Hi, I'd like us to make a small toy puppy that is also a Bluetooth speaker, for kids who want their music to come from something with a face. We plan on 100,000 a year. Its face, hair and tail should glow in colours. It should react when you stroke the back of its head, touch its mouth or clap. There's a pet mode, a Bluetooth mode and a proper off.

It will live on a desk and on a school bag, so keep it under 150 mm tall with the hair, under 70 mm wide and under 75 g. Kids pose it by hand: the front legs should lift until they point straight ahead, the head should turn at least 25 degrees each way, and everything should stay where it's put. It has to stand up by itself, also with both front legs lifted. It should also hang from a narrow bag strap, up to 10 mm wide and 3 mm thick, without needing anything extra.

I want five hours of play from a charge, and a full charge within two hours from the 5 V mini-USB cable that we already pack with our other toys. It's for indoor use, but expect drops into bags and rough hands. It must pass our pull and twist tests: 70 N on anything a child can get hold of, and 0.34 N m on anything that turns, with nothing coming off.

# The design

## What a child's hands ask of it

The toy's own weight, 0.6 N at 60 g, decides little. The toy tests do:

- 70 N outward at a paw, 32 mm below the shoulder, is 70 × 32 = 2240 N mm in the shoulder.
- 0.34 N m acts against the end stops of legs and head.
- 70 N pulls on head, ears, hair, tail, muzzle and whatever holds the strap.

Five hours from a 200 mAh cell allows 40 mA on average, about 0.15 W. A larger cell would take room that the speaker and board need.

## Standing, hanging and fitting it all in

Distances y run backward, with the shoulder axis at y = 8.4. I estimate the centre of mass at y = 7.7, and at 6.8 with both paws raised.

| Question | Taken | Alternative | Why it loses |
|---|---|---|---|
| Third support | Belly hook whose underside is a runner | Paws alone | Soles end near y = 1, so the toy falls backward |
| Shell split | Left and right halves | Front and back halves | Shoulder bores lie across the pull and need slides |
| Main board | Upright, beside the seam | Flat, behind the speaker | Switch and USB socket are 30 mm apart in height; a flat board reaches only one |
| Holding a pose | Squeezed rubber ring | Tight plastic fit | Moulding scatter is as large as the interference; the ring gives 0.25 mm |
| Glowing face | Separate frosted face | Whole head translucent | Bosses, wires and boards would show as shadows |

The hook therefore does two jobs. Its flat runs from y = 3.7 to about 19, under the centre of mass in both poses. The split into left and right halves also traps the grille, tail, hook root and neck without more screws.

Height is 90 mm to the crown and 130 mm over the hair. Leg seams 22.2 mm from the middle and paws 8.1 mm beyond them make about 61 mm of width.

## Joints that stay put

**Shoulders, 95° forward and 5° back.** All 5 g of a leg placed at the toe would ask 0.05 N × 40 mm = 2 N mm. A 1.5 mm O-ring squeezed to 1.25 mm should give about 50 N mm, to be tested. The 7 mm pin has a 3 mm core: 2240 N mm / 32.5 mm³ = 69 MPa, against about 110 for glass-filled nylon. Two lobes take the twist: 340 / (2 × 5.9) = 29 N each, or 15 MPa.

The pin runs in the torso wall and in a cap welded behind its flange. Over their 7 mm span the paw's pull makes a couple of about 320 N. The lobes share it with the thin cap, in a proportion I can't settle on paper.

**Neck, 30° each way.** The head halves close under a flange on the torso's neck. Four soft pips on the collar are squeezed 0.3 mm and brake it, by about 50 N mm. A head of 22 g, even 10 mm off the 8° leaning axis, asks only 0.3 N mm. A lug meets a rib in each head half: 340 / 7.3 = 47 N.

**Mode.** A bought slide switch brings its own detents, 1.5 mm apart. The cap only carries the finger's push.

## Things a child will pull

- **Hook:** the acetal stem is 5 × 6 mm with rounded edges. A cord at y = 19 gives 70 × 15.3 / 24.1 + 2.4 = 47 MPa, against about 65. A 4.3 mm stem would see 62, with only 3 in hand. The extra thickness lies in front, because the board is close behind. A heel over a screw boss takes the pull, rather than the thin edge of the belly slot.
- **Ears:** a strap goes down into the head, over a spigot and under a washer-head screw: 70 N / 12.9 mm² = 5.4 MPa beside the eye.
- **Tail:** its 12 mm square flange is shut in a groove: 70 N / (25 × 2.5) = 1.1 MPa in shear.
- **Hair:** eight 1.5 mm light-guide cords are potted in a clear ferrule, keyed under the crown. Its lamp shines into their feet.
- **Muzzle:** the face hangs on two 3 mm pegs in 6 mm tabs. Pulled 12 mm below them, it levers on its top edge, 14 mm above: 35 × (1 + 12 / 14) = 65 N on each, 2.9 mm from the head's wall, gives 28 MPa at the root of its 4.1 mm boss, against ABS's 40. Pegs of 2 mm on 3.1 mm bosses would see about 65. A rib ties each boss to the wall, and a core keeps the cheek outside it from sinking.

## Materials and processes

At 100,000 a year, moulds suit every plastic piece. Shells have 1.6 mm walls and drafted ribs, and the seams of torso and head are lapped; edges where mould halves shut on each other generally lean 3°.

| Pieces | Material | Process | What it asks |
|---|---|---|---|
| Torso, head and leg halves, switch cap, shoulder caps | ABS | Injection moulding | Bosses and bores along the pull |
| Grille, nose | Black ABS | Injection moulding | Parallel sound holes; gates on hidden faces |
| Face | Frosted PC | Injection moulding | Two slides for the tab holes |
| Ears, collar, tail, shoulder plugs | TPE | Injection moulding | Slides at ears and tail |
| Hook | Acetal | Injection moulding | One gate at the root's head, no weld line across the hook |
| Shoulder pins | PA6-GF30 | Injection moulding | Cored centre, gate on the flange |
| Ferrule | Clear SAN | Injection moulding | Fluted core pin |
| Gasket, cell pads | Foam | Die cutting | Flat outlines |
| Boards | FR4 | Etching and reflow | 1 mm thick |
| Cell guard | FR4 | Routing | 0.5 mm thick, without copper |

## Sound, light and current

The 23 mm, 8 ohm, 0.5 W speaker sits on foam behind 55 holes of 1.6 mm. These open 111 mm², 27% of its area. A bridge on the 3.3 V rail drives it.

The cell is a protected 502025 with a thermistor. The charger gives 0.18 A, and the switch's off position disables the regulator. Other bought parts include the microphone and boot, mini-USB socket, four RGB lamps, two touch chips, O-rings, screws, copper touch foils and 1 mm pitch connectors.

The USB socket is 1.4 mm from the cell. A drop could drive its corner through plain foam into the pouch and start a fire, so a stiff guard of 0.5 mm FR4 on 0.5 mm foam parts them. The pouch may swell by about a tenth, 0.5 mm: 0.4 mm of that is free room, and the 1.5 mm of foam on its two sides takes the rest.

A light board in the head carries the face's two lamps and two touch chips. Seven wires reach it through the neck's 6 mm bore: supply, ground, three colours and two touch signals. The stops keep them from winding up. Tail, cell and speaker have four, three and two wires. The legs have none. No two plugs on a board are alike.

## Closing it, and opening it again

1. Fit pin and O-ring in each torso half, weld the cap, then screw on the glued leg and push in its plug.
2. Load the right torso half with cell, guard, speaker and grille, hook, tail, switch cap and board. Connect the leads.
3. Close the torso with three screws and drop on the collar.
4. Load the right head half with ear, tuft, light board and face. Slide it onto the neck and plug in its leads.
5. Add the left half with its ear and drive two screws.

Five screws reopen head and torso, and the cell unplugs. Leg halves and shoulder caps don't come apart.

## Against the brief

| Target | Verdict |
|---|---|
| Under 150 mm tall, 70 mm wide | Met: 130 and about 61 mm |
| Under 75 g | About 60 g estimated; to be weighed |
| Legs point ahead, head turns 25° | Met: 95° and 30°. With both at their ends, a soft ear can brush the raised leg |
| Poses stay | To be tested |
| Stands with legs lifted | To be tested. It then rests on a flat 4.6 mm wide, and a sideways nudge tips it. If it can't stand there with its head turned, the runner must be made broader |
| Strap 10 × 3 mm | Room met: about 14 × 3.3 mm between arm and belly; opening force, about 29 N with a 4.3 mm stem and at most 29 × (5 / 4.3)³ = 46 N with this one, to be tested |
| Five hours | Missed until the controller is chosen. At full current, one colour in the four lamps alone would take 4 × 20 = 80 mA, so the controller dims all lamps together to 10 mA on average. Radio and music must then keep to 40 - 10 = 30 mA; to be tested |
| Charge within two hours | 200 / 180 = 1.1 h plus the taper; to be tested |
| Colours, touch, clap, three modes | Provided for; to be tested |
| 0.34 N m twist | Stops sized for it; to be tested |
| 70 N pull | Missed at a single hair cord; the rest to be tested |
| Drops and rough hands | To be tested |

For the pull test I watch three places. The head hangs on an overlap of only 1.6 mm under the neck's flange. The shoulder cap takes an uncertain share. Should either give way, the flange must reach further out or the cap become thicker. One hair cord pulled alone sees 70 / 1.77 = 40 MPa, about all that soft TPU bears, and a loose cord can choke. Fewer, 2.5 mm strands must cut this to 14 MPa. As they would still stretch and thin out of glue, they must be moulded with one foot, shut under the crown like the tail's flange; its grip has to be tested. How their mould parts, and whether they glow to their tips, has to be worked out.

One more point stays open. The Bluetooth controller is still to be chosen, and the board must be routed for it.

## Changes the puppy still waits for

The model that follows still has the glued hair cords, and a main board without its controller. Hair and controller hold up its release.

design.py (build123d, millimetres) builds the pieces and their assembly, and ends with product, the parts list, where each made piece names the folder of its shop programs. Its other words: bodies: what moves as one, the first standing still; joins: how the copies of a body hold; joints: a tree, each at 0 in the pose drawn; holds_by: the pair that keeps a setting, or hand, or load; lifted: off the floor for this move; flexible: thin and springy; stops: copies that meet at the end of a range; cables: drawn only; order: each copy with the way it comes from, and how far; show: about six seconds of the product at work; yearly: how many are made in a year; spec: the ratings, loads, sizes and flows of such a product. Part 1 of 2:

FILE: design.py
"""Light-up puppy speaker: a hand-posed toy of moulded shells, with fibre hair, a glowing face and a speaker in its chest."""

import math
from functools import cache

from build123d import *


# Mouldings in general
WALL = 1.6
DRAFT, ROUND_DRAFT = 0.5, 1  # degrees, on ribs and notches, and on bosses and curved walls
SHUT_DRAFT = 3  # degrees, on a window's edge where the mould's halves shut on each other
PLAY = 0.1  # a side, between mouldings
LIP, LAP = 0.7, 0.6  # outer lip of a lapped seam, and how far the tongue reaches under it
RIB = 1.0
LEAD = 0.3  # lead-in on pegs, spigots, bores and tongues
FAR = 45  # longer than any wall that a cut must pass

# Thread-forming screws 2 x 8 and their bosses
SCREW_D, SCREW_L, SCREW_HEAD_D, SCREW_HEAD_H = 2, 8, 3.8, 1.6
PILOT_D, CLEAR_D, WELL_D, WELL_FLOOR, BOSS_D = 1.6, 2.2, 4.3, 1.3, 4.4
WASHER_D, WASHER_T = 6, 0.5  # the washer heads of the screws that hold legs and ears

# Torso. Its origin is the foot of the neck. It leans so little that the weight stays over the hook's runner when the paws are raised.
LEAN = 8
TORSO = Pos(0, 4.7, 52.1) * Rot(LEAN, 0, 0)
TORSO_FULLNESS = 2.3
TORSO_ROWS = ((10, 0.4), (7, -7.4, 8.4, 8.8), (0, -13.1, 14.2, 14), (-6, -16.7, 18, 16), (-13, -18.5, 21.3, 17), (-21, -17.8, 23.4, 17.6),
              (-28, -15, 24.2, 17.7), (-35, -10.6, 23.3, 17.1), (-41, -5.8, 20.6, 14.5), (-45, -1.2, 14.9, 8.9), (-46.8, 6.2))  # z, front, back, half width
TORSO_SCREWS = ((0.3, -38.4), (6.6, -4), (7.4, -41.2))  # y, z
SPIGOT_D, BOARD_BOSS_D = 3.8, 4.8  # the bosses' pilots in the main board, and their shoulders

# Neck
NECK_RANGE = 30
NECK_CONE = 2  # degrees: faces square to the neck are cones, so that they leave the mould
DECK_R, DECK_Z = 13, 1.8
NECK_BORE_R, NECK_R, NECK_FLANGE_R, NECK_LUG_R, NECK_LUG_ANGLE = 3, 4.6, 6.3, 8, 22
HEAD_SEAT_Z, NECK_FLANGE_Z, NECK_TOP_Z = 3.0, 4.62, 6.4
CEILING_R, CEILING_Z = 10.6, 0.3

# Collar
COLLAR_R, COLLAR_H, COLLAR_HOLE_R, BUCKLE_W = 14.8, 2.9, 8.2, 0.5
PIPS, PIP_R, PIP_CIRCLE_R, PIP_SQUEEZE = 4, 1.2, 9.6, 0.3  # soft pips that brake the head with about 50 N mm
COLLAR_KEY_W, COLLAR_KEY_H = 2, 0.6

# Grille and speaker
SHIELD = ((0, -0.5), (4.3, -0.9), (8.4, -2.4), (11.8, -5.8), (13.7, -12), (12.8, -17.7), (9.6, -22.8), (5.2, -26.2), (0, -27.2))
SPEAKER_Z = -13
GRILLE_HOLE_D, GRILLE_PITCH, GRILLE_ROW_PITCH, GRILLE_ROWS = 1.6, 2.8, 2.35, (3, 6, 7, 8, 7, 8, 7, 6, 3)
GRILLE_BACK_Y, GRILLE_SEAT_Y, GRILLE_FLANGE, GRILLE_BORE_D = -6.5, -11.5, 1.1, 22
GRILLE_FOOT_Z = -27.9  # a flat under the flange keeps the gate's vestige off the torso
GRILLE_STOP_ZS, GRILLE_STOP_X = (-5.6, -23.4), 8.8
SPEAKER_D, SPEAKER_RIM_H, SPEAKER_H, MAGNET_D = 23, 2.3, 4.5, 13
SPEAKER_TAGS = ((2.5, -8), (4.5, -6.8))
GASKET_T, GASKET_SQUEEZE, GASKET_HOLE_D = 1, 0.3, 17

# Shoulders. x is measured from the seam. The peg that shows is the pin itself, which runs in the torso's wall and in a cap behind its flange.
SHOULDER_Y, SHOULDER_Z, LEG_X, PIN_D = 8.4, 38.5, 22.2, 7
LEG_FORWARD, LEG_BACK = 95, 5
PIN_FLATS, PIN_KEY_X, PIN_CORE_D, PIN_CORE_L = 5.8, 17.8, 3, 4.5  # the pin ends in the leg's seam
PIN_FLANGE_X, PIN_FLANGE_D, PIN_FLANGE_T, PIN_LOBE_R, PIN_LOBE_ANGLE = 12.9, 10, 1.6, 6.5, 25  # two lobes, in line with the leg
BEARING_D, BEARING_ROOM_D, RING_SEAT_D = 15.6, 13.4, 10.5
SHOULDER_CAP_T, SHOULDER_CAP_STEP = 1.5, 0.5
CORD_D, CORD_SQUEEZED = 1.5, 1.25  # friction O-ring 7 x 1.5, squeezed 17%
SHOULDER_CAP_X = PIN_FLANGE_X - PIN_FLANGE_T - SHOULDER_CAP_T

# Legs. The origin is on the shoulder's axis, in the leg's seam.
LEG_FULLNESS = 2.2
LEG_SIDE = ((9, 0.5), (7, -4.9, 5.7), (0, -8.2, 8), (-9, -9.5, 4.6), (-17, -11.6, 0.7), (-23, -15.3, -2.4), (-28, -20.8, -4.2),
            (-32.5, -23.4, -5), (-36.6, -21.2, -7.3), (-38.55, -14.2))  # z, front, back
LEG_OUTER = (2.7, 4.2, 4.9, 5.4, 6.2, 7.5, 8.1, 5.5)  # width from the seam at each row
LEG_INNER = (3, 4.3, 4.6, 4.9, 5.4, 6.5, 7.1, 5)
LEG_PEGS, LEG_PEG_D = ((-5.5, -17), (-14, -32)), 1.8
LEG_SOCKET_D, LEG_RIB_T, LEG_RIB_L = 9.8, 1.2, 12  # the pin's socket, and the ribs that tie it to the walls
TOE_X, TOE_R, TOE_LINE = 2.2, 1.2, ((-21.3, -28.1), (-23.3, -30.8), (-23.5, -33.7))  # round grooves, 0.6 deep; y and z of the middle of their rounding
LEG_WEB = 1.9  # the socket's floor, clamped between the pin's end and a washer-head screw
PLUG_D, PLUG_H, PLUG_DOME = 7, 1.6, 0.6
PLUG_SEAT_X = LEG_WEB + WASHER_T  # the plug sits on the screw's washer
PLUG_RING, PLUG_RING_Z = 0.15, 0.7  # the soft plug's ring grips its bore, and lets it be pried off the screw

# Head. Its origin is its middle, and it looks up a little.
NECK_IN_HEAD = Pos(0, 4.4, -15.4) * Rot(15, 0, 0)
HEAD = TORSO * NECK_IN_HEAD.inverse()
HEAD_FULLNESS = 2.15
HEAD_ROWS = ((23, 3), (21.6, -4.6, 10, 7.8), (18, -11.5, 15.2, 14.6), (12, -16.7, 19, 19.4), (6, -18.8, 20.3, 21.4), (0, -19.3, 20, 21.9),
             (-7, -18.2, 17, 20.3), (-11, -16, 12.6, 17.4), (-14.5, -11.8, 5.6, 11), (-16.2, -3.3))  # the back
CHIN_Z = -15  # a flat behind the face keeps the gate's vestige off the collar
HEAD_SCREWS = ((14, 10.5), (12.2, -3.6))

# Face and nose
FACE_EDGE = ((-34, 19, 0), (-6, 17.4, 5), (-7.8, 1.8, 1), (-4, 0.1, 1.8), (-4, -9.2, 3), (-9.3, -15, 1), (-9.3, -28, 0), (-34, -28, 0))  # y, z, radius, in the seam's plane
FACE_REACH = 31  # well past the cheeks
MUZZLE_AT, MUZZLE_SIZE = (0, -9.3, -8.1), (9.7, 14.7, 7.6)
EYE_AT, EYE_TURN, EYE_SIZE = (11.1, -15.9, 1.2), 27, (4.2, 1.5, 4.5)  # low ovals that carry the print
SMILE_Z, SMILE_W, SMILE_SAG, SMILE_DEPTH = -10.3, 3.6, 0.35, 0.25
NOSE_OUTLINE = ((0, 1.8), (1.6, 1.7), (2.7, 0.9), (2.4, -0.5), (1.3, -1.6), (0, -1.9))
NOSE_Z, NOSE_SEAT_Y, NOSE_SHANK, NOSE_DOME = -4.9, -19.6, 3, 2
NOSE_PEG_D, NOSE_PEG_L = 1.8, 2
TAB_X, TAB_T, TAB_W, TAB_PEG, TAB_PEG_D, TAB_PEG_CORE_D = 15.7, 1.2, 6, (-5.5, 3.6), 3, 1.2  # the face hangs on two pegs, cored against sink marks

# Ears, Shore 85 A: x, z, thickness and breadth along the middle line
EAR_Y = 4
EAR_ROWS = ((9.6, 18.9, 3.1, 6.2), (13, 19.2, 3.2, 8), (16.8, 19.4, 3.6, 8.6), (20.5, 17.9, 4.4, 10), (23.5, 14, 5.4, 12), (25.2, 8, 6.5, 14), (25.7, 0, 7.1, 16),
            (25.3, -7.5, 7.4, 16), (25, -11.4, 7, 13.4), (24.9, -13.7, 5.2, 9), (24.9, -14.7, 2.8, 4.6), (24.9, -15, 0.8, 1.3))
EAR_SEAT_X, EAR_WALL, EAR_STRAP_T, EAR_STRAP_W, EAR_STRAP_TOP_ZS, EAR_STRAP_FALL = 12.2, 1.3, 3, 8.4, (20.7, 18.9), 5
EAR_ROOT_R = 2.2  # the strap's inner edges are round, so that the root shows on the crown as an oval
EAR_SHUT_OFF = Plane((EAR_SEAT_X, EAR_Y, 18.45), z_dir=(0, 0, 1)).rotated((0, SHUT_DRAFT, 0))  # the mould's halves meet here in the slot
EAR_EYE_Z, EAR_SPIGOT_D, EAR_SQUEEZE, EAR_SCREW_L = 13, 3.4, 0.3, 6

# Hair, soft light-guide cord: seven fibres stand round an eighth. The way of each above the crown, from the tuft's axis
TUFT_Y, FIBRE_D, FIBRE_CIRCLE_R, CROWN_Z, CROWN_HOLE_D = 4, 1.5, 2.7, 23, 7.2
BUNDLE_R = 1.8  # their feet are gathered on this circle, over the lamp's dome
FIBRE_ROOTS = {**{name: Vector(-1, 0).rotate(Axis.Z, k * 360 / 7) for k, name in enumerate("AGCDFHB")}, "E": Vector(0, 0)}
FIBRES = {
    "A": ((-3.2, 0, 31), (-4.4, -0.4, 38.5), (-7.5, -1, 45.7), (-12.4, -2, 51.8)),
    "B": ((-1.5, 2.5, 33), (-2.2, 3.2, 42), (-5.5, 4.5, 49.3), (-10.3, 6, 55.4)),
    "C": ((1, -3, 31), (1.6, -3.7, 40), (0.6, -4.8, 47), (-1.8, -6.4, 54.8), (-3.5, -8, 61)),
    "D": ((2.9, -1.2, 31), (3.9, -1.3, 40), (3.4, -1.6, 48.6), (2.4, -2, 56), (1.8, -2.4, 62.6)),
    "E": ((-0.6, 0.2, 33), (-1.4, 0.5, 43), (-1, 1, 51.5), (0.3, 1.5, 57.5)),
    "F": ((2.8, 1.3, 31.5), (4.9, 1.6, 38.7), (10.5, 2.2, 45.3), (18, 3, 50.4)),
    "G": ((-2.5, -2.5, 34), (-3.1, -3, 44), (-2.7, -3.7, 51), (-1.6, -4.2, 54.8)),
    "H": ((0.6, 3.3, 31), (0.4, 4.7, 39), (1, 7, 48), (1.9, 9.5, 56))}
# The clear ferrule has a fluted bore, in which the bundle is potted, and a socket for the lamp; its square head lies between two ribs under the crown
FERRULE_W, FERRULE_CORNER, FERRULE_D, FERRULE_STEP_Z, FERRULE_TOP_Z, FIBRE_FOOT_Z, FERRULE_KEY_H = 9.6, 2, 7.8, 14.6, 20.2, 16.6, 2
BUNDLE_TOP_Z, FLUTE_RIDGE_R, FERRULE_MOUTH_D, MIDDLE_FOOT_Z = 19.2, 2.3, 6.4, 15.4  # the middle fibre stands in a hole in the bore's floor
GLUE_GAP = 0.05  # on the diameter
HAIR_LAMP_Z, SHELF_T, SHELF_HOLE_D = 5.7, 1.7, 4.8

# RGB lamp T-1 3/4. Its legs go on for 3 mm, bent along their wires and sleeved
LAMP_D, LAMP_H, LAMP_FLANGE_D, LAMP_FLANGE_H, LAMP_PITCH, LAMP_LEAD = 5, 8.6, 5.8, 1, 1.27, 1

# Belly hook: y, z and corner radius of its outline above the floor, from the front of its stem round to the back
# It is drawn free, with its crest 0.6 into the belly, on which it presses with 3 to 5 N.
HOOK_W, HOOK_EDGE_R, HOOK_FRONT_Y, HOOK_BACK_Y = 6, 0.7, 1.2, 6.2
HOOK_ARM = ((HOOK_FRONT_Y, 0, 2.5), (21.8, 0, 4), (25, 7.7, 0.8), (29.2, 7.8, 0.85), (29.2, 9.6, 0.85), (23.8, 9.6, 1.6), (20.6, 2, 2.2), (HOOK_BACK_Y, 4.4, 3))
HOOK_NECK = ((HOOK_FRONT_Y, 16.2, 3), (HOOK_BACK_Y, 16, 3))  # here its root turns forward along the belly
HOOK_CORES, HOOK_CORE_D, HOOK_WEB = ((4.6, 2.7), (4.1, 15.4)), 2, 2.4  # the thick bend and the heel's root are cored from both sides
HOOK_HEAD_YS, HOOK_HEAD_ZS, HOOK_RIB = (-10.6, -6.9), (-31.8, -29.8), 1.2  # in the torso: the root's head, keyed in the corner of two ribs
HOOK_BOSS, HEEL_W, HEEL_T, HEEL_L, HEEL_GAP = TORSO_SCREWS[0], 3.6, 2.2, 2.2, 0.15  # the root's heel lies over this screw boss, between board and cell, and takes the pull

# Tail, Shore 85 A: y, z and diameter along its middle line, from its root. Its flange is shut in a groove: 70 N shears it with 1 MPa
TAIL_Y, TAIL_Z = 21.2, -23
TAIL_NECK_W, TAIL_NECK_CORNER, TAIL_FLANGE_W, TAIL_FLANGE_CORNER, TAIL_FLANGE_T, TAIL_BACK_T = 7.2, 2.2, 12, 3.5, 2.5, 1.1
TAIL_BORE_D = 4.7  # stretched 6% over the lamp, which keeps the neck from folding
TAIL_ROWS = ((3.2, 0, 9), (6, 0.2, 8.4), (9.2, 1.4, 7.7), (12.4, 3.7, 7), (16, 8.5, 6), (18, 14.5, 5), (18.3, 19, 4), (18.3, 20.4, 2.8), (18.3, 21, 0.8))

# Mode switch, of the PCM13 pattern, and its cap. y points out of the back, z along the slide
SWITCH_AT, SWITCH_TILT = (19, -7.8), 27
SWITCH = Pos(0, *SWITCH_AT) * Rot(SWITCH_TILT, 0, 0)
SWITCH_STEP, SWITCH_FACE_Y, SWITCH_L, SWITCH_W, SWITCH_H, STEM_W, STEM_T, STEM_L = 1.5, -3.8, 9.7, 2.6, 1.4, 1.3, 0.8, 1.5
CAP_L, CAP_W, CAP_T, KNOB_L, KNOB_W, KNOB_H, KNOB_GAP = 9.6, 3.6, 1.5, 3.1, 2.1, 3.5, 0.3  # the gap lets the switch reach its end detents

# USB mini-B socket, the flat on the back for its plug, and the charging lamp's hole in the left flank beside it
USB_AT, USB_TILT = (21.8, -38.6), -30
USB = Pos(0, *USB_AT) * Rot(USB_TILT, 0, 0)
USB_W, USB_H, USB_L, USB_MOUTH_Y, USB_GAP = 7.7, 3.9, 9.2, -1.5, 0.2
USB_FLAT_Y, USB_PLUG_W, USB_PLUG_H = -0.4, 12, 10
CHARGE_AT, CHARGE_HOLE_D = (18.2, -36.5), 1.6

# Cell 502025 at its largest, with the protection board. It can swell 0.4 before it presses the foam of its pads, and 1.1 in all
CELL_T, CELL_W, CELL_L, CELL_X, CELL_AT, CELL_GAP = 5.3, 20.5, 27, 3.3, (5.2, -21.8), 0.4
PAD_T, PAD_W, PAD_L, PAD_CORNER, PAD_AT = 1, 14, 12, 1, (6.5, -27.6)
GUARD_T, GUARD_PAD_T, GUARD_AT = 0.5, 0.5, (9.4, -30.2)  # a stiff plate on thin foam keeps the USB socket off the pouch
CELL_RIB_X, CELL_RIB_Z, CELL_STOP_Y = 5, -29.6, 12

# Microphone, on the main board's underside. Its boot seals in a pipe that leads to the left flank
MIC_AT, MIC_D, MIC_H, BOOT_D, BOOT_H, BOOT_SQUEEZE, PINHOLE_D = (14.4, -17.8), 4, 1.5, 5, 2.4, 0.1, 2.5

# Boards. Main board: x and y are the torso's y and z.
BOARD_T, MAIN_X = 1, -3
MAIN = Plane.YZ.offset(MAIN_X).location
STEM_X = -MAIN_X - BOARD_T - SWITCH_H / 2  # how far the switch's middle lies left of the seam
MAIN_OUTLINE = ((-3.3, -2.4), (3, -2.4), (4.4, -0.9), (9, -0.9), (13.5, -3.6), (19.2, -14.7), (17.2, -15.7), (17.2, -20.2), (15.3, -21), (15.3, -26), (17.2, -27),
                (17.2, -30.4), (19.7, -30.4), (22.2, -31.8), (16.1, -42.3), (10, -44.3), (3.6, -44.2), (-3.3, -40.1))
MAIN_SOCKETS = {"head": (7, 3.4, -17.4), "cell": (3, 0.6, -26), "tail": (4, 9.6, -25.4), "speaker": (2, 0, -31.8)}  # ways, x, y; no two are alike
SIDE_ENTRY = "head"  # this socket lies flat, under the left shoulder's cap, with its mouth toward the neck
LIGHT_Y, LIGHT_W, LIGHT_BOTTOM, LIGHT_TOP, LIGHT_SLOT_ZS, LIGHT_NOTCH = -0.3, 30.4, -8, 11.5, (-5.6, 6.6), 1
LIGHT = Pos(0, LIGHT_Y, 0) * Plane.XZ.location
LIGHT_SOCKETS = {"neck": (7, -6.2, -4.9), "hair": (4, -10.6, 0.5), "touch": (2, -3.6, 0.5)}  # all on the half of the board that stands out of the right head half
FACE_LAMP_X, TOUCH_CHIP_X, LIGHT_PARTS_Z = 7, 2.5, -2.3  # on the light board's front, below the way of the face's tabs
FORK_PRONG, FORK_FLARE, FORK_DEPTHS = 1.4, 0.9, (7.2, 2.2)  # the right forks hold the board's far edge within 0.8, and the left ones catch it there
SOCKET_W, SOCKET_H, MATED_H, WIRE_PITCH = 2.9, 4.25, 6.3, 1  # JST SH
PLUG_GRIP = 0.02

# Touch foils
FOIL_T = 0.1
MOUTH_FOIL, BACK_FOIL = (0, -10, 8, 4), (6, 3.5, 9, 7)  # x, z, width, height

SIDES = (-1, 1)
CENTRED_UP = (Align.CENTER, Align.CENTER, Align.MIN)
BACKWARD = Plane(origin=(0, 0, 0), x_dir=(-1, 0, 0), z_dir=(0, 1, 0))  # a sketch plane whose z is the product's y


def slope(degrees):
    return math.tan(math.radians(degrees))


def in_torso(y, z):
    """A place above the floor, as y and z of the leaning torso."""
    place = (TORSO.inverse() * Pos(0, y, z)).position
    return place.Y, place.Z


def above_floor(y, z):
    """A place in the leaning torso, as y and z above the floor."""
    place = (TORSO * Pos(0, y, z)).position
    return place.Y, place.Z


SHOULDER = in_torso(SHOULDER_Y, SHOULDER_Z)


@cache
def traced(points):
    curve = Edge.make_spline([Vector(*p) for p in points], periodic=True)
    return [(curve.position_at(k / 360), curve.tangent_at(k / 360)) for k in range(360)]


def inset_ring(points, inset):
    """Points of the smooth closed outline through points (anticlockwise), set in by inset."""
    return [p + Vector(-t.Y, t.X) * inset for p, t in traced(points)]


def side_view(rows):
    top, *middle, bottom = rows
    return ((top[1], top[0]), *((r[1], r[0]) for r in middle), (bottom[1], bottom[0]), *((r[2], r[0]) for r in middle[::-1]))


def front_view(rows):
    top, *middle, bottom = rows
    return ((0, top[0]), *((-r[3], r[0]) for r in middle), (0, bottom[0]), *((r[3], r[0]) for r in middle[::-1]))


def spans(ring, count):
    """Height, left and right edge of an outline, at levels that crowd toward its top and bottom."""
    low, high = min(p.Y for p in ring), max(p.Y for p in ring)
    for k in range(count):
        z = (high + low) / 2 + (high - low) / 2 * math.cos(math.radians(4 + 172 * k / (count - 1)))
        edges = [a.X + (b.X - a.X) * (z - a.Y) / (b.Y - a.Y) for a, b in zip(ring, ring[1:] + ring[:1]) if (a.Y < z) != (b.Y < z)]
        yield z, min(edges), max(edges)


@cache
def skin(rows, fullness, inset=0, seam=180, count=19):
    """A smooth closed body, lofted through rows (z, front, back, half width) between a top and a bottom point (z, y).
    fullness: 2 gives elliptic sections, more gives squarer ones. seam: the angle at which the surface closes on itself."""
    turns = [math.radians(seam + 9 + 18 * k) for k in range(20)]
    unit = [Vector(math.cos(t), math.sin(t)) / (abs(math.cos(t)) ** fullness + abs(math.sin(t)) ** fullness) ** (1 / fullness) for t in turns]
    sections = []
    for (z, front, back), (_, _, half) in zip(spans(inset_ring(side_view(rows), inset), count), spans(inset_ring(front_view(rows), inset), count)):
        points = [Vector(half * u.X, (front + back) / 2 + (back - front) / 2 * u.Y, z) for u in unit]
        sections.append(Wire([Edge.make_spline(points, periodic=True, parameters=list(range(21)))]))
    return Solid.make_loft(sections)


def seam_face(rows, inset):
    """The outline of a skin in its seam, set in by inset."""
    return Face(Wire([Edge.make_spline(inset_ring(side_view(rows), inset)[::9], periodic=True, parameters=list(range(41)))]))


def both_sides(half):
    """A symmetric outline from its right half, given from top to bottom."""
    return (half[0], *((-x, z) for x, z in half[1:-1]), *half[:0:-1])


def post(at, x0, x1, d, draft=ROUND_DRAFT):
    """A round boss or hole along x at (y, z): d across at x0, widening toward x1."""
    base = Plane((x0, *at), x_dir=(0, 0.6, 0.8), z_dir=(1 if x1 > x0 else -1, 0, 0))
    length = abs(x1 - x0)
    return Solid.make_cone(d / 2, d / 2 + length * slope(draft), length, base) if draft else Solid.make_cylinder(d / 2, length, base)


def peg(at, x0, x1, d, draft=ROUND_DRAFT):
    """A post with a lead-in on its end at x0."""
    with BuildPart() as pin:
        add(post(at, x0, x1, d, draft))
        chamfer(pin.faces().filter_by(Axis.X).sort_by(Axis.X)[0].edges(), LEAD)
    return pin.part


def mouth(at, x, d, way=1):
    """The lead-in of a hole that opens at x and goes on that way."""
    return post(at, x - way * LEAD, x + way * 1.5 * LEAD, d + 4 * LEAD, -45)


def pilot(at, x):
    """The hole that a screw forms its thread in, from its mouth at x to the outer wall."""
    return post(at, x, 20, PILOT_D + PLAY, -DRAFT)


def rib(y0, y1, z0, z1, x, length=22):
    """A drafted rib that rises from a shell's side wall to x."""
    wide, high, more = y1 - y0, z1 - z0, length * slope(DRAFT)
    return Solid.make_wedge(wide, length, high, -more, -more, wide + more, high + more, Plane((x, y1, z0), x_dir=(0, -1, 0), z_dir=(0, 0, 1)))


def notch(outline, depth, draft=DRAFT):
    """A drafted notch in a seam, with the outline (y, z) at the seam's tongue."""
    with BuildPart() as cut:
        with BuildSketch(Plane.YZ.offset(-LAP - PLAY)):
            add(outline)
        extrude(amount=depth + LAP + PLAY, taper=draft)
    return cut.part


def seam_window(place, width, depth, inward, draft=SHUT_DRAFT):
    """A square notch through the wall at place, whose y points outward. It widens from its floor toward the seam."""
    flare = (depth + LAP + PLAY) * slope(draft)
    return place * notch(Pos((FAR - inward) / 2, 0) * Face.make_rect(FAR + inward + 2 * flare, width + 2 * flare), depth, draft)


def turned(profile):
    """The body of revolution about z of a profile (r, z)."""
    with BuildPart() as body:
        with BuildSketch(Plane.YZ.rotated((0, 0, 120))):
            Polygon(*profile, align=None)
        revolve(axis=Axis.Z)
    return body.part


def ellipsoid(x, y, z):
    ball = Solid.make_sphere(1, Plane((0, 0, 0), x_dir=(0, 1, 0), z_dir=(1, 0, 0)))
    return ball.transform_geometry(Matrix([[x, 0, 0, 0], [0, y, 0, 0], [0, 0, z, 0], [0, 0, 0, 1]]))


def rounded_outline(corners):
    """A polygon through corners (u, v, radius)."""
    with BuildSketch() as outline:
        Polygon(*(corner[:2] for corner in corners), align=None)
        for u, v, radius in corners:
            if radius:
                fillet(outline.vertices().sort_by_distance((u, v, 0))[0], radius)
    return outline.sketch


def grown(corners, grow):
    """The corners (u, v, radius) of an anticlockwise rounded outline, moved out by grow."""
    points, moved = [Vector(u, v) for u, v, _ in corners], []
    for k, (point, (*_, radius)) in enumerate(zip(points, corners)):
        before, after = (point - points[k - 1]).normalized(), (points[(k + 1) % len(points)] - point).normalized()
        place = point + (before + after).cross(Vector(0, 0, grow)) / (1 + before.dot(after))
        moved.append((place.X, place.Y, radius and radius + (grow if before.cross(after).Z > 0 else -grow)))
    return moved


def sector(r0, r1, start, end):
    with BuildSketch() as fan:
        with BuildLine():
            outer = CenterArc((0, 0), r1, start, end - start)
            inner = CenterArc((0, 0), r0, start, end - start)
            Line(inner @ 0, outer @ 0)
            Line(inner @ 1, outer @ 1)
        make_face()
    return fan.sketch


def tongue(rows):
    """The inner step of a lapped seam, which slopes on its outside to lead the other half on."""
    outside = [Plane.YZ.offset(x) * seam_face(rows, LIP + PLAY + lead).outer_wire() for x, lead in ((-LAP, LEAD), (0, 0))]
    with BuildPart() as step:
        add(Solid.make_loft(outside, ruled=True))
        with BuildSketch(Plane.YZ.offset(-LAP)):
            add(seam_face(rows, WALL - PLAY))
        extrude(amount=LAP, mode=Mode.SUBTRACT)
    return step.part


def rebate(rows):
    """The room for the other half's tongue."""
    with BuildPart() as step:
        with BuildSketch(Plane.YZ.offset(-1)):
            add(seam_face(rows, LIP))
            add(seam_face(rows, WALL + 3 * PLAY), mode=Mode.SUBTRACT)
        extrude(amount=1 + LAP + PLAY)
    return step.part


RIGHT_OF_SEAM = Solid.make_box(FAR, 4 * FAR, 4 * FAR, Plane((0, -2 * FAR, -2 * FAR)))


# ---------------------------------------------------------------- torso

def torso_skin(inset=0, seam=180):
    return skin(TORSO_ROWS, TORSO_FULLNESS, inset, seam)


@cache
def torso_room(inset, seam=180):
    """The inside of the torso, up to the ceiling under the neck."""
    z = CEILING_Z + WALL - inset
    crown = z + (CEILING_R - 1) * slope(NECK_CONE)
    return torso_skin(inset, seam) & turned(((0, -60), (30, -60), (30, z - 30 + CEILING_R), (CEILING_R, z), (1, crown), (0, crown)))


def shield_prism(grow, back, length=14):
    """The grille's outline, grown all round, drawn forward from y = back with draft."""
    ends = [[Vector(p.X, back - run, p.Y) for p in inset_ring(both_sides(SHIELD), run * slope(ROUND_DRAFT) - grow)[::15]] for run in (0, length)]
    return Solid.make_loft([Wire([Edge.make_spline(end[5:] + end[:5], periodic=True, parameters=list(range(25)))]) for end in ends], ruled=True)


def hook_outline(arm):
    """The side view of the hook's root and stem, which go on as arm."""
    (front, back), (bottom, top) = HOOK_HEAD_YS, HOOK_HEAD_ZS
    head = [(*above_floor(y, z), 0.8) for y, z in ((back, bottom), (back, top), (front, top), (front, bottom))]
    return rounded_outline((HOOK_NECK[0], *arm, HOOK_NECK[1], *head))


def tail_flange(grow=0):
    with BuildPart() as flange:
        with BuildSketch(BACKWARD.offset(grow)):
            RectangleRounded(TAIL_FLANGE_W + 2 * grow, TAIL_FLANGE_W + 2 * grow, TAIL_FLANGE_CORNER + grow)
        extrude(amount=-TAIL_FLANGE_T - 2 * grow)
    return flange.part


def tail_groove():
    """The room of the tail's flange, whose draft nips it."""
    return tail_flange(PLAY) & notch(Pos(-TAIL_FLANGE_T / 2, 0) * Face.make_rect(TAIL_FLANGE_T + PLAY / 2, TAIL_FLANGE_W + PLAY), TAIL_FLANGE_W)


@cache
def torso_openings():
    """What the two halves leave open between them: grille, neck, switch, tail, socket and hook."""
    with BuildSketch() as root:
        add(hook_outline(((HOOK_FRONT_Y, 0, 0), (HOOK_BACK_Y, 0, 0))))
        offset(amount=PLAY / 2)
    return [shield_prism(PLAY, GRILLE_BACK_Y + PLAY, 30),
            Solid.make_cylinder(NECK_BORE_R, FAR, Plane((0, 0, -1), x_dir=(-1, 0, 0))),
            seam_window(SWITCH, KNOB_L + 2 * (SWITCH_STEP + KNOB_GAP), KNOB_W / 2 + 2 * PLAY, 2.6),
            seam_window(Pos(0, TAIL_Y, TAIL_Z), TAIL_NECK_W + PLAY, TAIL_NECK_W / 2 + PLAY / 2, 1),
            Pos(0, TAIL_Y, TAIL_Z) * tail_groove(),
            Solid.make_cylinder(SHELF_HOLE_D / 2, 2 * TAIL_FLANGE_T, Plane((0, TAIL_Y - 1, TAIL_Z), x_dir=(-1, 0, 0), z_dir=(0, -1, 0))),
            seam_window(USB, USB_W + 2 * USB_GAP, USB_H / 2 + USB_GAP, 3),
            TORSO.inverse() * notch(root.sketch, HOOK_W / 2 + PLAY)]


def torso_wells(grow=0):
    """The left half's screw wells."""
    return [post(at, WELL_FLOOR - MAIN_X - grow, FAR, WELL_D + 2 * grow) for at in TORSO_SCREWS]


def cell_cradle():
    """Ribs round the cell and under its pad; the upper one also backs the grille."""
    lower, (boss_y, boss_z) = GRILLE_STOP_ZS[1], TORSO_SCREWS[2]
    with BuildPart() as cradle:
        add([rib(GRILLE_BACK_Y + PLAY, TAIL_Y - TAIL_FLANGE_T - TAIL_BACK_T / 2, z - RIB / 2, z + RIB / 2, CELL_RIB_X) for z in (lower, CELL_RIB_Z)])
        add(rib(boss_y - RIB / 2, boss_y + RIB / 2, boss_z + PILOT_D, lower, CELL_RIB_X))
        add(rib(CELL_STOP_Y - RIB / 2, CELL_STOP_Y + RIB / 2, lower, 0, CELL_RIB_X))
        with BuildSketch(Plane.YZ.offset(CELL_X)):
            with Locations(CELL_AT):
                Rectangle(CELL_W + 2 * CELL_GAP, CELL_L + 2 * CELL_GAP)
        extrude(amount=CELL_T + PAD_T, taper=DRAFT, mode=Mode.SUBTRACT)
    return cradle.part


def shoulder_room():
    """The hollow of a shoulder's bearing: the flange's room, with two stops for its lobes, the O-ring's seat and the pin's bore."""
    start, end = LEG_BACK + PIN_LOBE_ANGLE - 90 - LEAN, 90 - LEG_FORWARD - PIN_LOBE_ANGLE - LEAN
    with BuildPart() as room:
        add(post(SHOULDER, PIN_FLANGE_X + PLAY, SHOULDER_CAP_X, BEARING_ROOM_D, DRAFT))
        with BuildSketch(Plane.YZ.offset(PIN_FLANGE_X - PIN_FLANGE_T + PLAY)):
            with Locations(SHOULDER):
                add([sector(PIN_D / 2, BEARING_D / 2, start + turn, end + turn) for turn in (0, 180)])
        extrude(amount=PIN_FLANGE_T + PLAY, mode=Mode.SUBTRACT)
        add(post(SHOULDER, SHOULDER_CAP_X, PIN_FLANGE_X + CORD_SQUEEZED, RING_SEAT_D, 0))
        add(post(SHOULDER, LEG_X, SHOULDER_CAP_X, PIN_D + PLAY, DRAFT))
    return room.part


@cache
def torso_fittings(left):
    """Bosses and ribs inside a torso half, drawn to the right of the seam."""
    with BuildPart() as fittings:
        add([rib(GRILLE_BACK_Y + PLAY, GRILLE_BACK_Y + 3, z - RIB / 2, z + RIB / 2, GRILLE_STOP_X) for z in (GRILLE_STOP_ZS if left else GRILLE_STOP_ZS[:1])])
        # groove of the tail's flange: its seat, the wall that backs it and two ties
        back, half = TAIL_Y - TAIL_FLANGE_T, TAIL_FLANGE_W / 2 + PLAY
        add(rib(back - TAIL_BACK_T, TAIL_Y + 4, TAIL_Z - half - RIB + PLAY, TAIL_Z + half + RIB - PLAY, 0))
        with BuildSketch(Plane.YZ):
            with Locations((TAIL_Y - TAIL_FLANGE_T / 2, TAIL_Z)):
                Rectangle(TAIL_FLANGE_T - 2 * PLAY, TAIL_FLANGE_W - 2 * PLAY)
        extrude(amount=20, taper=DRAFT, mode=Mode.SUBTRACT)
        # two ribs that key the hook's head
        (front, rear), (bottom, top) = HOOK_HEAD_YS, HOOK_HEAD_ZS
        add(rib(rear, rear + HOOK_RIB, bottom - HOOK_RIB, top + HOOK_RIB, 0))
        add(rib(front - 4, rear + HOOK_RIB, top, top + HOOK_RIB, 0))
        if left:
            add([post(at, -MAIN_X, 20, WELL_D + 2 * RIB) for at in TORSO_SCREWS])
            # the microphone's pipe
            add(post(MIC_AT, LEAD - MAIN_X, 20, BOOT_D + 2 * RIB))
            add([post(MIC_AT, -MAIN_X, BOOT_H - MAIN_X, BOOT_D, 0), mouth(MIC_AT, LEAD - MAIN_X, BOOT_D), post(MIC_AT, -MAIN_X, 20, MIC_D + 2 * PLAY, -DRAFT)], mode=Mode.SUBTRACT)
        else:
            # bosses that carry the main board and take the screws
            add([post(at, MAIN_X + BOARD_T, 20, BOARD_BOSS_D) for at in TORSO_SCREWS])
            add([peg(at, MAIN_X + PLAY, 0, SPIGOT_D, 0) for at in TORSO_SCREWS])
            y, z = HOOK_BOSS
            add(rib(y - RIB / 2, y + RIB / 2, z - 2 * BOARD_BOSS_D, z, 0))  # props the boss under the hook's heel on the belly
            add([pilot(at, MAIN_X) for at in TORSO_SCREWS], mode=Mode.SUBTRACT)
            add([post(at, MAIN_X, MAIN_X + BOARD_T - 2 * PLAY, SCREW_D, 0) for at in TORSO_SCREWS], mode=Mode.SUBTRACT)  # the thread begins behind the spigot
            add(cell_cradle())
        add(post(SHOULDER, SHOULDER_CAP_X + SHOULDER_CAP_T - SHOULDER_CAP_STEP, 20, BEARING_D))
        add(torso_room(WALL / 2), mode=Mode.INTERSECT)
    return fittings.part


def torso_shell(left):
    """A torso half to the right of the seam, before the openings in the seam are cut."""
    cone = slope(NECK_CONE)
    with BuildPart() as half:
        add(torso_skin())
        add(turned(((0, -60), (30, -60), (30, (DECK_R - 30) * cone), (DECK_R - 1, cone), (0, cone))), mode=Mode.INTERSECT)
        # deck for the collar, neck and flange
        add(turned(((0, -0.5), (DECK_R, -0.5), (DECK_R, DECK_Z), (NECK_R, DECK_Z + (DECK_R - NECK_R) * cone), (NECK_R, NECK_FLANGE_Z),
                    (NECK_FLANGE_R - LEAD, NECK_FLANGE_Z + (NECK_FLANGE_R - LEAD - NECK_R) * cone), (NECK_FLANGE_R, NECK_FLANGE_Z + LEAD + PLAY),
                    (NECK_FLANGE_R, NECK_TOP_Z), (1, NECK_TOP_Z + (NECK_FLANGE_R - 1) * cone), (0, NECK_TOP_Z))))
        with BuildSketch(Plane.XY.offset(NECK_FLANGE_Z + 3 * PLAY)):
            add(sector(NECK_R, NECK_LUG_R, 90 - NECK_LUG_ANGLE, 90 + NECK_LUG_ANGLE))
        extrude(amount=NECK_TOP_Z - NECK_FLANGE_Z - 3.5 * PLAY)
        with Locations((0, DECK_R, -PLAY)):
            Box(COLLAR_KEY_W, 2 * COLLAR_KEY_H, DECK_Z, align=CENTRED_UP)
        add(RIGHT_OF_SEAM, mode=Mode.INTERSECT)
        add(torso_room(WALL), mode=Mode.SUBTRACT)
        add(torso_fittings(left))
        below_neck = Solid.make_box(10, 60, 60, Plane((-5, -30, -63)))
        if left:
            add(rebate(TORSO_ROWS) & Pos(0, 0, PLAY) * below_neck, mode=Mode.SUBTRACT)
            add(torso_wells(), mode=Mode.SUBTRACT)
            add([post(at, 0, 10, CLEAR_D, 0) for at in TORSO_SCREWS], mode=Mode.SUBTRACT)
            add([post(MIC_AT, -MAIN_X, FAR, PINHOLE_D, 0), post(CHARGE_AT, -MAIN_X, FAR, CHARGE_HOLE_D, 0)], mode=Mode.SUBTRACT)
        else:
            add(tongue(TORSO_ROWS) & below_neck)
        add(shoulder_room(), mode=Mode.SUBTRACT)
        add(seam_window(USB * Pos(0, USB_FLAT_Y, 0), USB_PLUG_W, USB_PLUG_H / 2, 0, DRAFT), mode=Mode.SUBTRACT)
    return half.part


def make_torso_left():
    with BuildPart() as half:
        add(torso_shell(left=True))
        add(torso_openings(), mode=Mode.SUBTRACT)
        mirror(about=Plane.YZ, mode=Mode.REPLACE)
    return half.part


def make_torso_right():
    with BuildPart() as half:
        add(torso_shell(left=False))
        add(torso_openings(), mode=Mode.SUBTRACT)
    return half.part


def make_grille():
    with BuildPart() as grille:
        add(torso_skin(0, 90) & shield_prism(0, GRILLE_BACK_Y))
        add(torso_room(WALL + PLAY, 90) & shield_prism(GRILLE_FLANGE, GRILLE_BACK_Y))
        split(bisect_by=Plane((0, GRILLE_BACK_Y, GRILLE_FOOT_Z), z_dir=(0, slope(ROUND_DRAFT), 1)))
        # room behind the dome, and the speaker's seat
        add(torso_skin(WALL - 2 * PLAY, 90) & speaker_bore(GRILLE_BORE_D, -25), mode=Mode.SUBTRACT)
        add(speaker_bore(SPEAKER_D + PLAY, GRILLE_SEAT_Y), mode=Mode.SUBTRACT)
        with BuildSketch(Plane.XZ.offset(-GRILLE_SEAT_Y)):
            for row, count in enumerate(GRILLE_ROWS):
                with Locations((0, SPEAKER_Z + (row - len(GRILLE_ROWS) // 2) * GRILLE_ROW_PITCH)):
                    with GridLocations(GRILLE_PITCH, 0, count, 1):
                        Circle(GRILLE_HOLE_D / 2)
        extrude(amount=10, mode=Mode.SUBTRACT)
    return grille.part


def speaker_bore(d, y):
    """A bore on the speaker's axis, d across at the seat, from y to the grille's back."""
    at = lambda place: d / 2 + (place - GRILLE_SEAT_Y) * slope(ROUND_DRAFT)
    return Solid.make_cone(at(y), at(0), -y, Plane((0, y, SPEAKER_Z), x_dir=(0.6, 0, 0.8), z_dir=(0, 1, 0)))


def make_collar():
    cone, inner = slope(NECK_CONE), DECK_R + PLAY
    pip_top = HEAD_SEAT_Z + (PIP_CIRCLE_R - NECK_R) * cone + PIP_SQUEEZE
    with BuildPart() as collar:
        with BuildSketch(Plane.XZ):
            with BuildLine():
                Polyline((inner + 0.5, 0), (inner, 0), (inner, DECK_Z), (COLLAR_HOLE_R, DECK_Z + (inner - COLLAR_HOLE_R) * cone), (COLLAR_HOLE_R, COLLAR_H), (inner + 0.5, COLLAR_H))
                ThreePointArc((inner + 0.5, COLLAR_H), (COLLAR_R, COLLAR_H / 2), (inner + 0.5, 0))
            make_face()
        revolve(axis=Axis.Z)
        with Locations((0, 0, pip_top - PIP_R)):
            with PolarLocations(PIP_CIRCLE_R, PIPS, start_angle=180 / PIPS):
                Sphere(PIP_R, arc_size1=0, align=CENTRED_UP)
        # keyway at the back, buckle line at the front
        with Locations((0, DECK_R, -1)):
            Box(COLLAR_KEY_W + PLAY, 2 * COLLAR_KEY_H + PLAY, DECK_Z + 1 - PLAY / 2, align=CENTRED_UP, mode=Mode.SUBTRACT)
        with BuildSketch(Plane.YZ):
            with BuildLine() as band:
                ThreePointArc((-inner - 0.5, COLLAR_H), (-COLLAR_R, COLLAR_H / 2), (-inner - 0.5, 0))
            SlotArc(band.line.edge(), BUCKLE_W)
        extrude(amount=BUCKLE_W / 2, both=True, mode=Mode.SUBTRACT)
    return collar.part


def hook_heel():
    """The heel behind the hook's stem. Its throat rises from the stem's back and ends over the screw boss."""
    (y, z), reach = above_floor(*HOOK_BOSS), BOARD_BOSS_D / 2 + HEEL_GAP
    throat, top = y - HOOK_BACK_Y, HOOK_BOSS[1] + reach + HEEL_T
    foot, tip = z + reach - throat, above_floor(HOOK_BOSS[0] + HEEL_L, top)
    with BuildPart() as heel:
        with BuildSketch(Plane.YZ):
            add(rounded_outline((((HOOK_FRONT_Y + HOOK_BACK_Y) / 2, foot, 0), (tip[0], foot, 0), (*tip, 1), (*above_floor(HOOK_HEAD_YS[1], top), 0))))
            with Locations((y, foot)):
                Circle(throat, mode=Mode.SUBTRACT)
        extrude(amount=HEEL_W / 2, both=True)
        chamfer(heel.faces().filter_by(Axis.X).edges(), LEAD)
    return heel.part


def make_hook():
    with BuildPart() as hook:
        with BuildSketch(Plane.YZ):
            add(hook_outline(HOOK_ARM))
        extrude(amount=HOOK_W / 2, both=True)
        sides = hook.faces().filter_by(Axis.X)
        fillet(sides.edges(), HOOK_EDGE_R)
        add(hook_heel())
        add([post(at, side * HOOK_WEB / 2, side * HOOK_W, HOOK_CORE_D) for at in HOOK_CORES for side in SIDES], mode=Mode.SUBTRACT)
    return hook.part


def lofted_along(rows, plane):
    """A loft through ellipses (u, v, thickness, breadth) that stand square to their own middle line in the plane."""
    centres = [plane.from_local_coords((u, v)) for u, v, *_ in rows]
    line = Edge.make_spline(centres, tangents=(plane.x_dir, centres[-1] - centres[-2]))
    with BuildPart() as body:
        for centre, (_, _, thickness, breadth) in zip(centres, rows):
            with BuildSketch(Plane(centre, x_dir=plane.z_dir, z_dir=line.tangent_at(centre))):
                Ellipse(breadth / 2, thickness / 2)
        loft()
    return body.part


def make_tail():
    with BuildPart() as tail:
        add(lofted_along([(y, z, d, d) for y, z, d in TAIL_ROWS], Plane.YZ))
        add(tail_flange())
        with BuildSketch(BACKWARD):
            RectangleRounded(TAIL_NECK_W, TAIL_NECK_W, TAIL_NECK_CORNER)
        extrude(amount=TAIL_ROWS[0][0])
        add(tail_socket(), mode=Mode.SUBTRACT)
    return tail.part


def tail_socket():
    """The room of the tail's lamp."""
    with BuildPart() as socket:
        with BuildSketch(Plane.XY):
            with BuildLine():
                tip, step = LAMP_H - TAIL_FLANGE_T, LAMP_FLANGE_H - TAIL_FLANGE_T
                Polyline((0, tip), (0, -TAIL_FLANGE_T), (LAMP_FLANGE_D / 2, -TAIL_FLANGE_T), (LAMP_FLANGE_D / 2, step), (TAIL_BORE_D / 2, step), (TAIL_BORE_D / 2, tip - TAIL_BORE_D / 2))
                RadiusArc((TAIL_BORE_D / 2, tip - TAIL_BORE_D / 2), (0, tip), -TAIL_BORE_D / 2)
            make_face()
        revolve(axis=Axis.Y)
    return socket.part


def make_switch_cap():
    with BuildPart() as cap:
        with BuildSketch():
            RectangleRounded(CAP_W, CAP_L, 1)
            add(stem_fork(), mode=Mode.SUBTRACT)
        extrude(amount=CAP_T)
        with BuildSketch(Plane.XY.offset(CAP_T)):
            Rectangle(KNOB_W, KNOB_L)
        extrude(amount=KNOB_H, taper=DRAFT)
        with Locations(Pos(0, 0, CAP_T + KNOB_H + 0.1) * Rot(0, 90, 0)):
            with GridLocations(0, 1.1, 1, 2):
                Cylinder(0.35, CAP_W, mode=Mode.SUBTRACT)
    return cap.part


def stem_fork():
    """The slot in the cap's edge into which the switch's stem drops as the board goes in."""
    root, edge, half = STEM_X - STEM_T / 2 - PLAY, CAP_W / 2, STEM_W / 2 + PLAY / 2
    with BuildSketch() as fork:
        Polygon((root, half), (root, -half), (edge - LEAD, -half), (edge + LEAD, -half - 2 * LEAD), (edge + LEAD, half + 2 * LEAD), (edge - LEAD, half), align=None)
    return fork.sketch


def make_gasket():
    with BuildPart() as gasket:
        with BuildSketch():
            Circle(SPEAKER_D / 2)
            Circle(GASKET_HOLE_D / 2, mode=Mode.SUBTRACT)
        extrude(amount=GASKET_T)
    return gasket.part


def cell_sheet(thickness):
    """A flat piece that lies on the cell."""
    with BuildPart() as sheet:
        with BuildSketch():
            RectangleRounded(PAD_W, PAD_L, PAD_CORNER)
        extrude(amount=thickness)
    return sheet.part


def make_cell_pad():
    return cell_sheet(PAD_T)


def make_guard_pad():
    return cell_sheet(GUARD_PAD_T)


def make_cell_guard():
    return cell_sheet(GUARD_T)


# ---------------------------------------------------------------- legs

def leg_rows(widths):
    return (LEG_SIDE[0], *((*row, width) for row, width in zip(LEG_SIDE[1:-1], widths)), LEG_SIDE[-1])


def leg_skin(widths, inset=0):
    return skin(leg_rows(widths), LEG_FULLNESS, inset, count=25)


def toe_groove():
    """The round-ended groove between two toes."""
    with BuildPart() as groove:
        with BuildLine() as line:
            ThreePointArc(*((TOE_X, y, z) for y, z in TOE_LINE))
        ends = [Plane(line.line @ end, x_dir=(1, 0, 0), z_dir=(line.line % end) * way) for end, way in ((0, -1), (1, 1))]
        with BuildSketch(ends[0]):
            Circle(TOE_R)
        sweep()
        with Locations(*ends):
            Sphere(TOE_R, arc_size1=0, align=CENTRED_UP)
    return groove.part


def leg_shell(widths):
    """A hollow half of a leg to the right of its seam, with the groove between two toes."""
    with BuildPart() as shell:
        add(leg_skin(widths) & RIGHT_OF_SEAM)
        add(leg_skin(widths, WALL), mode=Mode.SUBTRACT)
        add(toe_groove(), mode=Mode.SUBTRACT)
    return shell.part


def pin_key(grow):
    """The end of the shoulder pin, with a flat in front and one behind."""
    with BuildSketch() as key:
        Circle(PIN_D / 2 + grow)
        Rectangle(PIN_FLATS + 2 * grow, 2 * PIN_D, mode=Mode.INTERSECT)
    return key.sketch


def leg_socket(widths):
    """The boss round the shoulder pin, and the ribs that tie it to the leg's walls."""
    thin, long = (-LEG_RIB_T / 2, LEG_RIB_T / 2), (-LEG_RIB_L, LEG_RIB_L)
    features = post((0, 0), 0, 10, LEG_SOCKET_D), rib(*thin, *long, 0), rib(*long, *thin, 0)
    return [feature & leg_skin(widths, WALL / 2) for feature in features]


@cache
def leg_outside():
    with BuildPart() as half:
        add(leg_shell(LEG_OUTER))
        add(leg_socket(LEG_OUTER))
        with BuildPart() as fittings:
            add([peg(at, -2, 10, LEG_PEG_D) for at in LEG_PEGS])
            add(leg_skin(LEG_OUTER, WALL / 2), mode=Mode.INTERSECT)
        add(post((0, 0), LEG_WEB, 10, PLUG_D - PLAY / 2, 0), mode=Mode.SUBTRACT)
        add(post((0, 0), 0, 10, CLEAR_D, 0), mode=Mode.SUBTRACT)
    return half.part


@cache
def leg_inside():
    """The half next to the torso, drawn to the right of its seam."""
    with BuildPart() as half:
        add(leg_shell(LEG_INNER))
        add(leg_socket(LEG_INNER))
        with BuildPart() as sockets:
            add([post(at, 0, 10, LEG_PEG_D + 2 * RIB) for at in LEG_PEGS])
            add([post(at, 0, 10, LEG_PEG_D + 2 * PLAY, -ROUND_DRAFT) for at in LEG_PEGS], mode=Mode.SUBTRACT)
            add([mouth(at, 0, LEG_PEG_D + 2 * PLAY) for at in LEG_PEGS], mode=Mode.SUBTRACT)
            add(leg_skin(LEG_INNER, WALL / 2), mode=Mode.INTERSECT)
        with BuildSketch(Plane.YZ.offset(LEG_X - PIN_KEY_X)):
            add(pin_key(PLAY / 2))
        extrude(amount=PIN_KEY_X - LEG_X, taper=DRAFT, mode=Mode.SUBTRACT)
    return half.part


def mirrored(part):
    with BuildPart() as other:
        add(part)
        mirror(about=Plane.YZ, mode=Mode.REPLACE)
    return other.part


def make_right_leg_outside():
    return leg_outside()


def make_left_leg_outside():
    return mirrored(leg_outside())


def make_right_leg_inside():
    return mirrored(leg_inside())


def make_left_leg_inside():
    return leg_inside()

def make_shoulder_pin():
    """Along z, from the face of its flange that presses the O-ring."""
    back, key, end = SHOULDER_CAP_X + PLAY - PIN_FLANGE_X, PIN_KEY_X - PIN_FLANGE_X, LEG_X - PIN_FLANGE_X
    with BuildPart() as pin:
        with BuildSketch():
            Circle(PIN_FLANGE_D / 2)
            add([sector(PIN_D / 2, PIN_LOBE_R, turn - PIN_LOBE_ANGLE, turn + PIN_LOBE_ANGLE) for turn in (90, 270)])
        extrude(amount=-PIN_FLANGE_T)
        with Locations((0, 0, back)):
            Cylinder(PIN_D / 2, -back, align=CENTRED_UP)
        Cone(PIN_D / 2 + key * slope(DRAFT), PIN_D / 2, key, align=CENTRED_UP)
        fillet(pin.edges().filter_by_position(Axis.Z, 0, 0).filter_by(GeomType.CIRCLE).sort_by(SortBy.RADIUS)[0], LEAD)
        chamfer(pin.faces().sort_by(Axis.Z)[0].edges(), LEAD)
        # the key, with draft and a lead-in
        for z, lead in ((key, 0), (end - LEAD, 0), (end, LEAD)):
            with BuildSketch(Plane.XY.offset(z)):
                add(pin_key((key - z) * slope(DRAFT) - lead))
        loft(ruled=True)
        Cone(PILOT_D / 2, PILOT_D / 2 + end * slope(DRAFT), end, align=CENTRED_UP, mode=Mode.SUBTRACT)
        with Locations((0, 0, back)):
            Cone(PIN_CORE_D / 2, PIN_CORE_D / 2 - PIN_CORE_L * slope(ROUND_DRAFT), PIN_CORE_L, align=CENTRED_UP, mode=Mode.SUBTRACT)
    return pin.part


def make_shoulder_cap():
    """Along z, from its back. It is welded ultrasonically on the bearing's rim; the energy director, which melts away, is left off"""
    with BuildPart() as cap:
        Cylinder(BEARING_D / 2 - PLAY, SHOULDER_CAP_T - SHOULDER_CAP_STEP, align=CENTRED_UP)
        Cylinder(BEARING_ROOM_D / 2 - PLAY / 2, SHOULDER_CAP_T, align=CENTRED_UP)
        Cylinder(PIN_D / 2 + PLAY, SHOULDER_CAP_T, align=CENTRED_UP, mode=Mode.SUBTRACT)
        chamfer(cap.faces().sort_by(Axis.Z)[-1].edges(), LEAD)
    return cap.part


def make_shoulder_plug():
    radius, hollow, depth = PLUG_D / 2, WELL_D / 2, SCREW_HEAD_H - WASHER_T + PLAY
    with BuildPart() as plug:
        with BuildSketch(Plane.XZ):
            with BuildLine():
                Polyline((0, PLUG_H + PLUG_DOME), (0, depth), (hollow, depth), (hollow, 0), (radius - LEAD, 0), (radius + PLUG_RING, PLUG_RING_Z), (radius, PLUG_RING_Z + 2 * LEAD), (radius, PLUG_H))
                TangentArc((0, PLUG_H + PLUG_DOME), (radius, PLUG_H), tangent=(1, 0))
            make_face()
        revolve(axis=Axis.Z)
    return plug.part


# ---------------------------------------------------------------- head

def head_skin(inset=0, seam=180):
    return skin(HEAD_ROWS, HEAD_FULLNESS, inset, seam)


@cache
def head_body(inset):
    """The head down to its seat on the collar."""
    z, cone = HEAD_SEAT_Z + inset, slope(NECK_CONE)
    return head_skin(inset) & NECK_IN_HEAD * turned(((0, z), (NECK_R, z), (40, z + (40 - NECK_R) * cone), (40, 60), (0, 60)))


def face_outline(x, gap=0):
    """What the face takes of the head at x from the seam. It narrows toward the cheeks, so that the head's mould shuts on a slope."""
    return Plane.YZ.offset(x) * rounded_outline(grown(FACE_EDGE[::-1], 2 * PLAY + gap - x * slope(SHUT_DRAFT))).wire()


@cache
def head_openings():
    """What the two halves leave open between them: face, neck and tuft."""
    return [Solid.make_loft([face_outline(x, PLAY) for x in (-LAP - PLAY, FACE_REACH)], ruled=True),
            NECK_IN_HEAD * Solid.make_cylinder(NECK_R + PLAY, FAR, Plane((0, 0, NECK_TOP_Z - FAR), x_dir=(-1, 0, 0))),
            Solid.make_cylinder(CROWN_HOLE_D / 2, FAR, Plane((0, TUFT_Y, FIBRE_FOOT_Z), x_dir=(-1, 0, 0)))]


def head_wells(grow=0):
    return [post(at, WELL_FLOOR - grow, FAR, WELL_D + 2 * grow) for at in HEAD_SCREWS]


def ear_pocket(grow):
    """The scoop in the head for an ear's root, grown all round."""
    _, z, thickness, _ = EAR_ROWS[1]
    return Solid.make_loft([Plane.YZ.offset(EAR_SEAT_X + run).location * Pos(EAR_Y, z - PLAY) *
                            Wire([Edge.make_ellipse(EAR_STRAP_W / 2 + PLAY + grow + run * slope(2), thickness / 2 + grow + run * slope(2))]) for run in (0, FAR)], ruled=True)


def ear_slot():
    """The slot through which an ear's strap goes down into the head: rounded above its shut-off, and square below it."""
    with BuildPart() as slot:
        with Locations((EAR_SEAT_X, EAR_Y, EAR_EYE_Z + EAR_SPIGOT_D - RIB)):
            Box(EAR_STRAP_T + PLAY, EAR_STRAP_W + 2 * PLAY, 10, align=(Align.MAX, Align.CENTER, Align.MIN))
        below = slot.part.split(EAR_SHUT_OFF, keep=Keep.BOTTOM)
        fillet(slot.edges().filter_by(Axis.Z).group_by(Axis.X)[0], EAR_ROOT_R + PLAY)
        add(below)
    return slot.part


def board_fork(z, depth):
    """A fork with a flared mouth for the light board's edge."""
    root, middle, half = LIGHT_W / 2 - LIGHT_NOTCH + PLAY, LIGHT_Y - BOARD_T / 2, BOARD_T / 2 + PLAY
    tip = root - depth
    with BuildPart() as fork:
        add(rib(middle - half - FORK_PRONG, middle + half + FORK_PRONG, z - RIB / 2, z + RIB / 2, tip))
        with BuildSketch(Plane.XY.offset(z)):
            with Locations((0, middle)):
                Polygon((root, -half), (root, half), (tip + FORK_PRONG, half), (tip, half + FORK_FLARE), (tip, -half - FORK_FLARE), (tip + FORK_PRONG, -half), align=None)
        extrude(amount=RIB, both=True, mode=Mode.SUBTRACT)
    return fork.part


@cache
def head_fittings(left):
    """Bosses and ribs inside a head half, drawn to the right of the seam."""
    eye = (EAR_Y, EAR_EYE_Z)
    with BuildPart() as fittings:
        add([post(at, 0, 25, WELL_D + 2 * RIB if left else BOSS_D) for at in HEAD_SCREWS])
        if not left:
            y, z = HEAD_SCREWS[1]
            add(rib(y - RIB / 2, y + RIB / 2, z - 2 * BOSS_D, z, RIB))  # ties the lower boss to the wall
            add([pilot(at, 0) for at in HEAD_SCREWS], mode=Mode.SUBTRACT)
            add([mouth(at, 0, PILOT_D + PLAY) for at in HEAD_SCREWS], mode=Mode.SUBTRACT)
        # shelf that carries the hair's lamp
        add(rib(TUFT_Y - LAMP_FLANGE_D / 2 - 1, TUFT_Y + LAMP_FLANGE_D / 2 + 1, HAIR_LAMP_Z - SHELF_T + 0.4, HAIR_LAMP_Z + 0.4, 0))
        with Locations((0, TUFT_Y, HAIR_LAMP_Z)):
            Cylinder(LAMP_FLANGE_D / 2 + PLAY, 2, align=CENTRED_UP, mode=Mode.SUBTRACT)
            Cylinder(SHELF_HOLE_D / 2, 4, mode=Mode.SUBTRACT)
        # seat of the ferrule's head, and the two ribs that key it
        half = FERRULE_W / 2 + 1.5 * PLAY
        add(rib(TUFT_Y - half - RIB / 2, TUFT_Y + half + RIB / 2, FERRULE_TOP_Z, CROWN_Z, 0))
        add([rib(y, y + RIB, FERRULE_TOP_Z - FERRULE_KEY_H, CROWN_Z, 0) for y in (TUFT_Y - half - RIB, TUFT_Y + half)])
        add([board_fork(z, FORK_DEPTHS[left]) for z in LIGHT_SLOT_ZS])
        # peg for the face's tab, on a cored boss that a rib ties to the wall behind it
        (y, z), boss_x = TAB_PEG, TAB_X + TAB_T + PLAY
        add(post(TAB_PEG, boss_x, 25, TAB_PEG_D + 1))
        add(rib(y, y + TAB_PEG_D + 1, z - RIB / 2, z + RIB / 2, boss_x + LEAD))
        add(peg(TAB_PEG, TAB_X - 2 * LEAD, 20, TAB_PEG_D, 0))
        add(post(TAB_PEG, TAB_X - 2 * LEAD, 20, TAB_PEG_CORE_D, -DRAFT), mode=Mode.SUBTRACT)
        # seat and spigot of the ear's strap
        add([ear_pocket(EAR_WALL), post(eye, EAR_SEAT_X, 25, BOSS_D), rib(EAR_Y - RIB / 2, EAR_Y + RIB / 2, EAR_EYE_Z, CROWN_Z, EAR_SEAT_X)])
        add(peg(eye, EAR_SEAT_X - EAR_STRAP_T + EAR_SQUEEZE, EAR_SEAT_X, EAR_SPIGOT_D, 0))
        add(pilot(eye, EAR_SEAT_X - EAR_STRAP_T), mode=Mode.SUBTRACT)
        # stop for the neck's lug
        turn = math.radians(NECK_RANGE + NECK_LUG_ANGLE)
        near, far = ((r * math.sin(turn), r * math.cos(turn)) for r in (NECK_FLANGE_R + 3 * PLAY, NECK_LUG_R + 4 * PLAY))
        with BuildPart():
            add(NECK_IN_HEAD * rib(near[1] - RIB, far[1], HEAD_SEAT_Z + 1, NECK_TOP_Z, near[0]))
            split(bisect_by=Plane(NECK_IN_HEAD * Plane.YZ.rotated((0, 0, -NECK_RANGE - NECK_LUG_ANGLE)).location))
            add(NECK_IN_HEAD * Solid.make_cylinder(NECK_FLANGE_R + 3.5 * PLAY, 2 * NECK_TOP_Z, Plane((0, 0, 0), x_dir=(-1, 0, 0))), mode=Mode.SUBTRACT)
        add(head_body(WALL / 2), mode=Mode.INTERSECT)
    return fittings.part
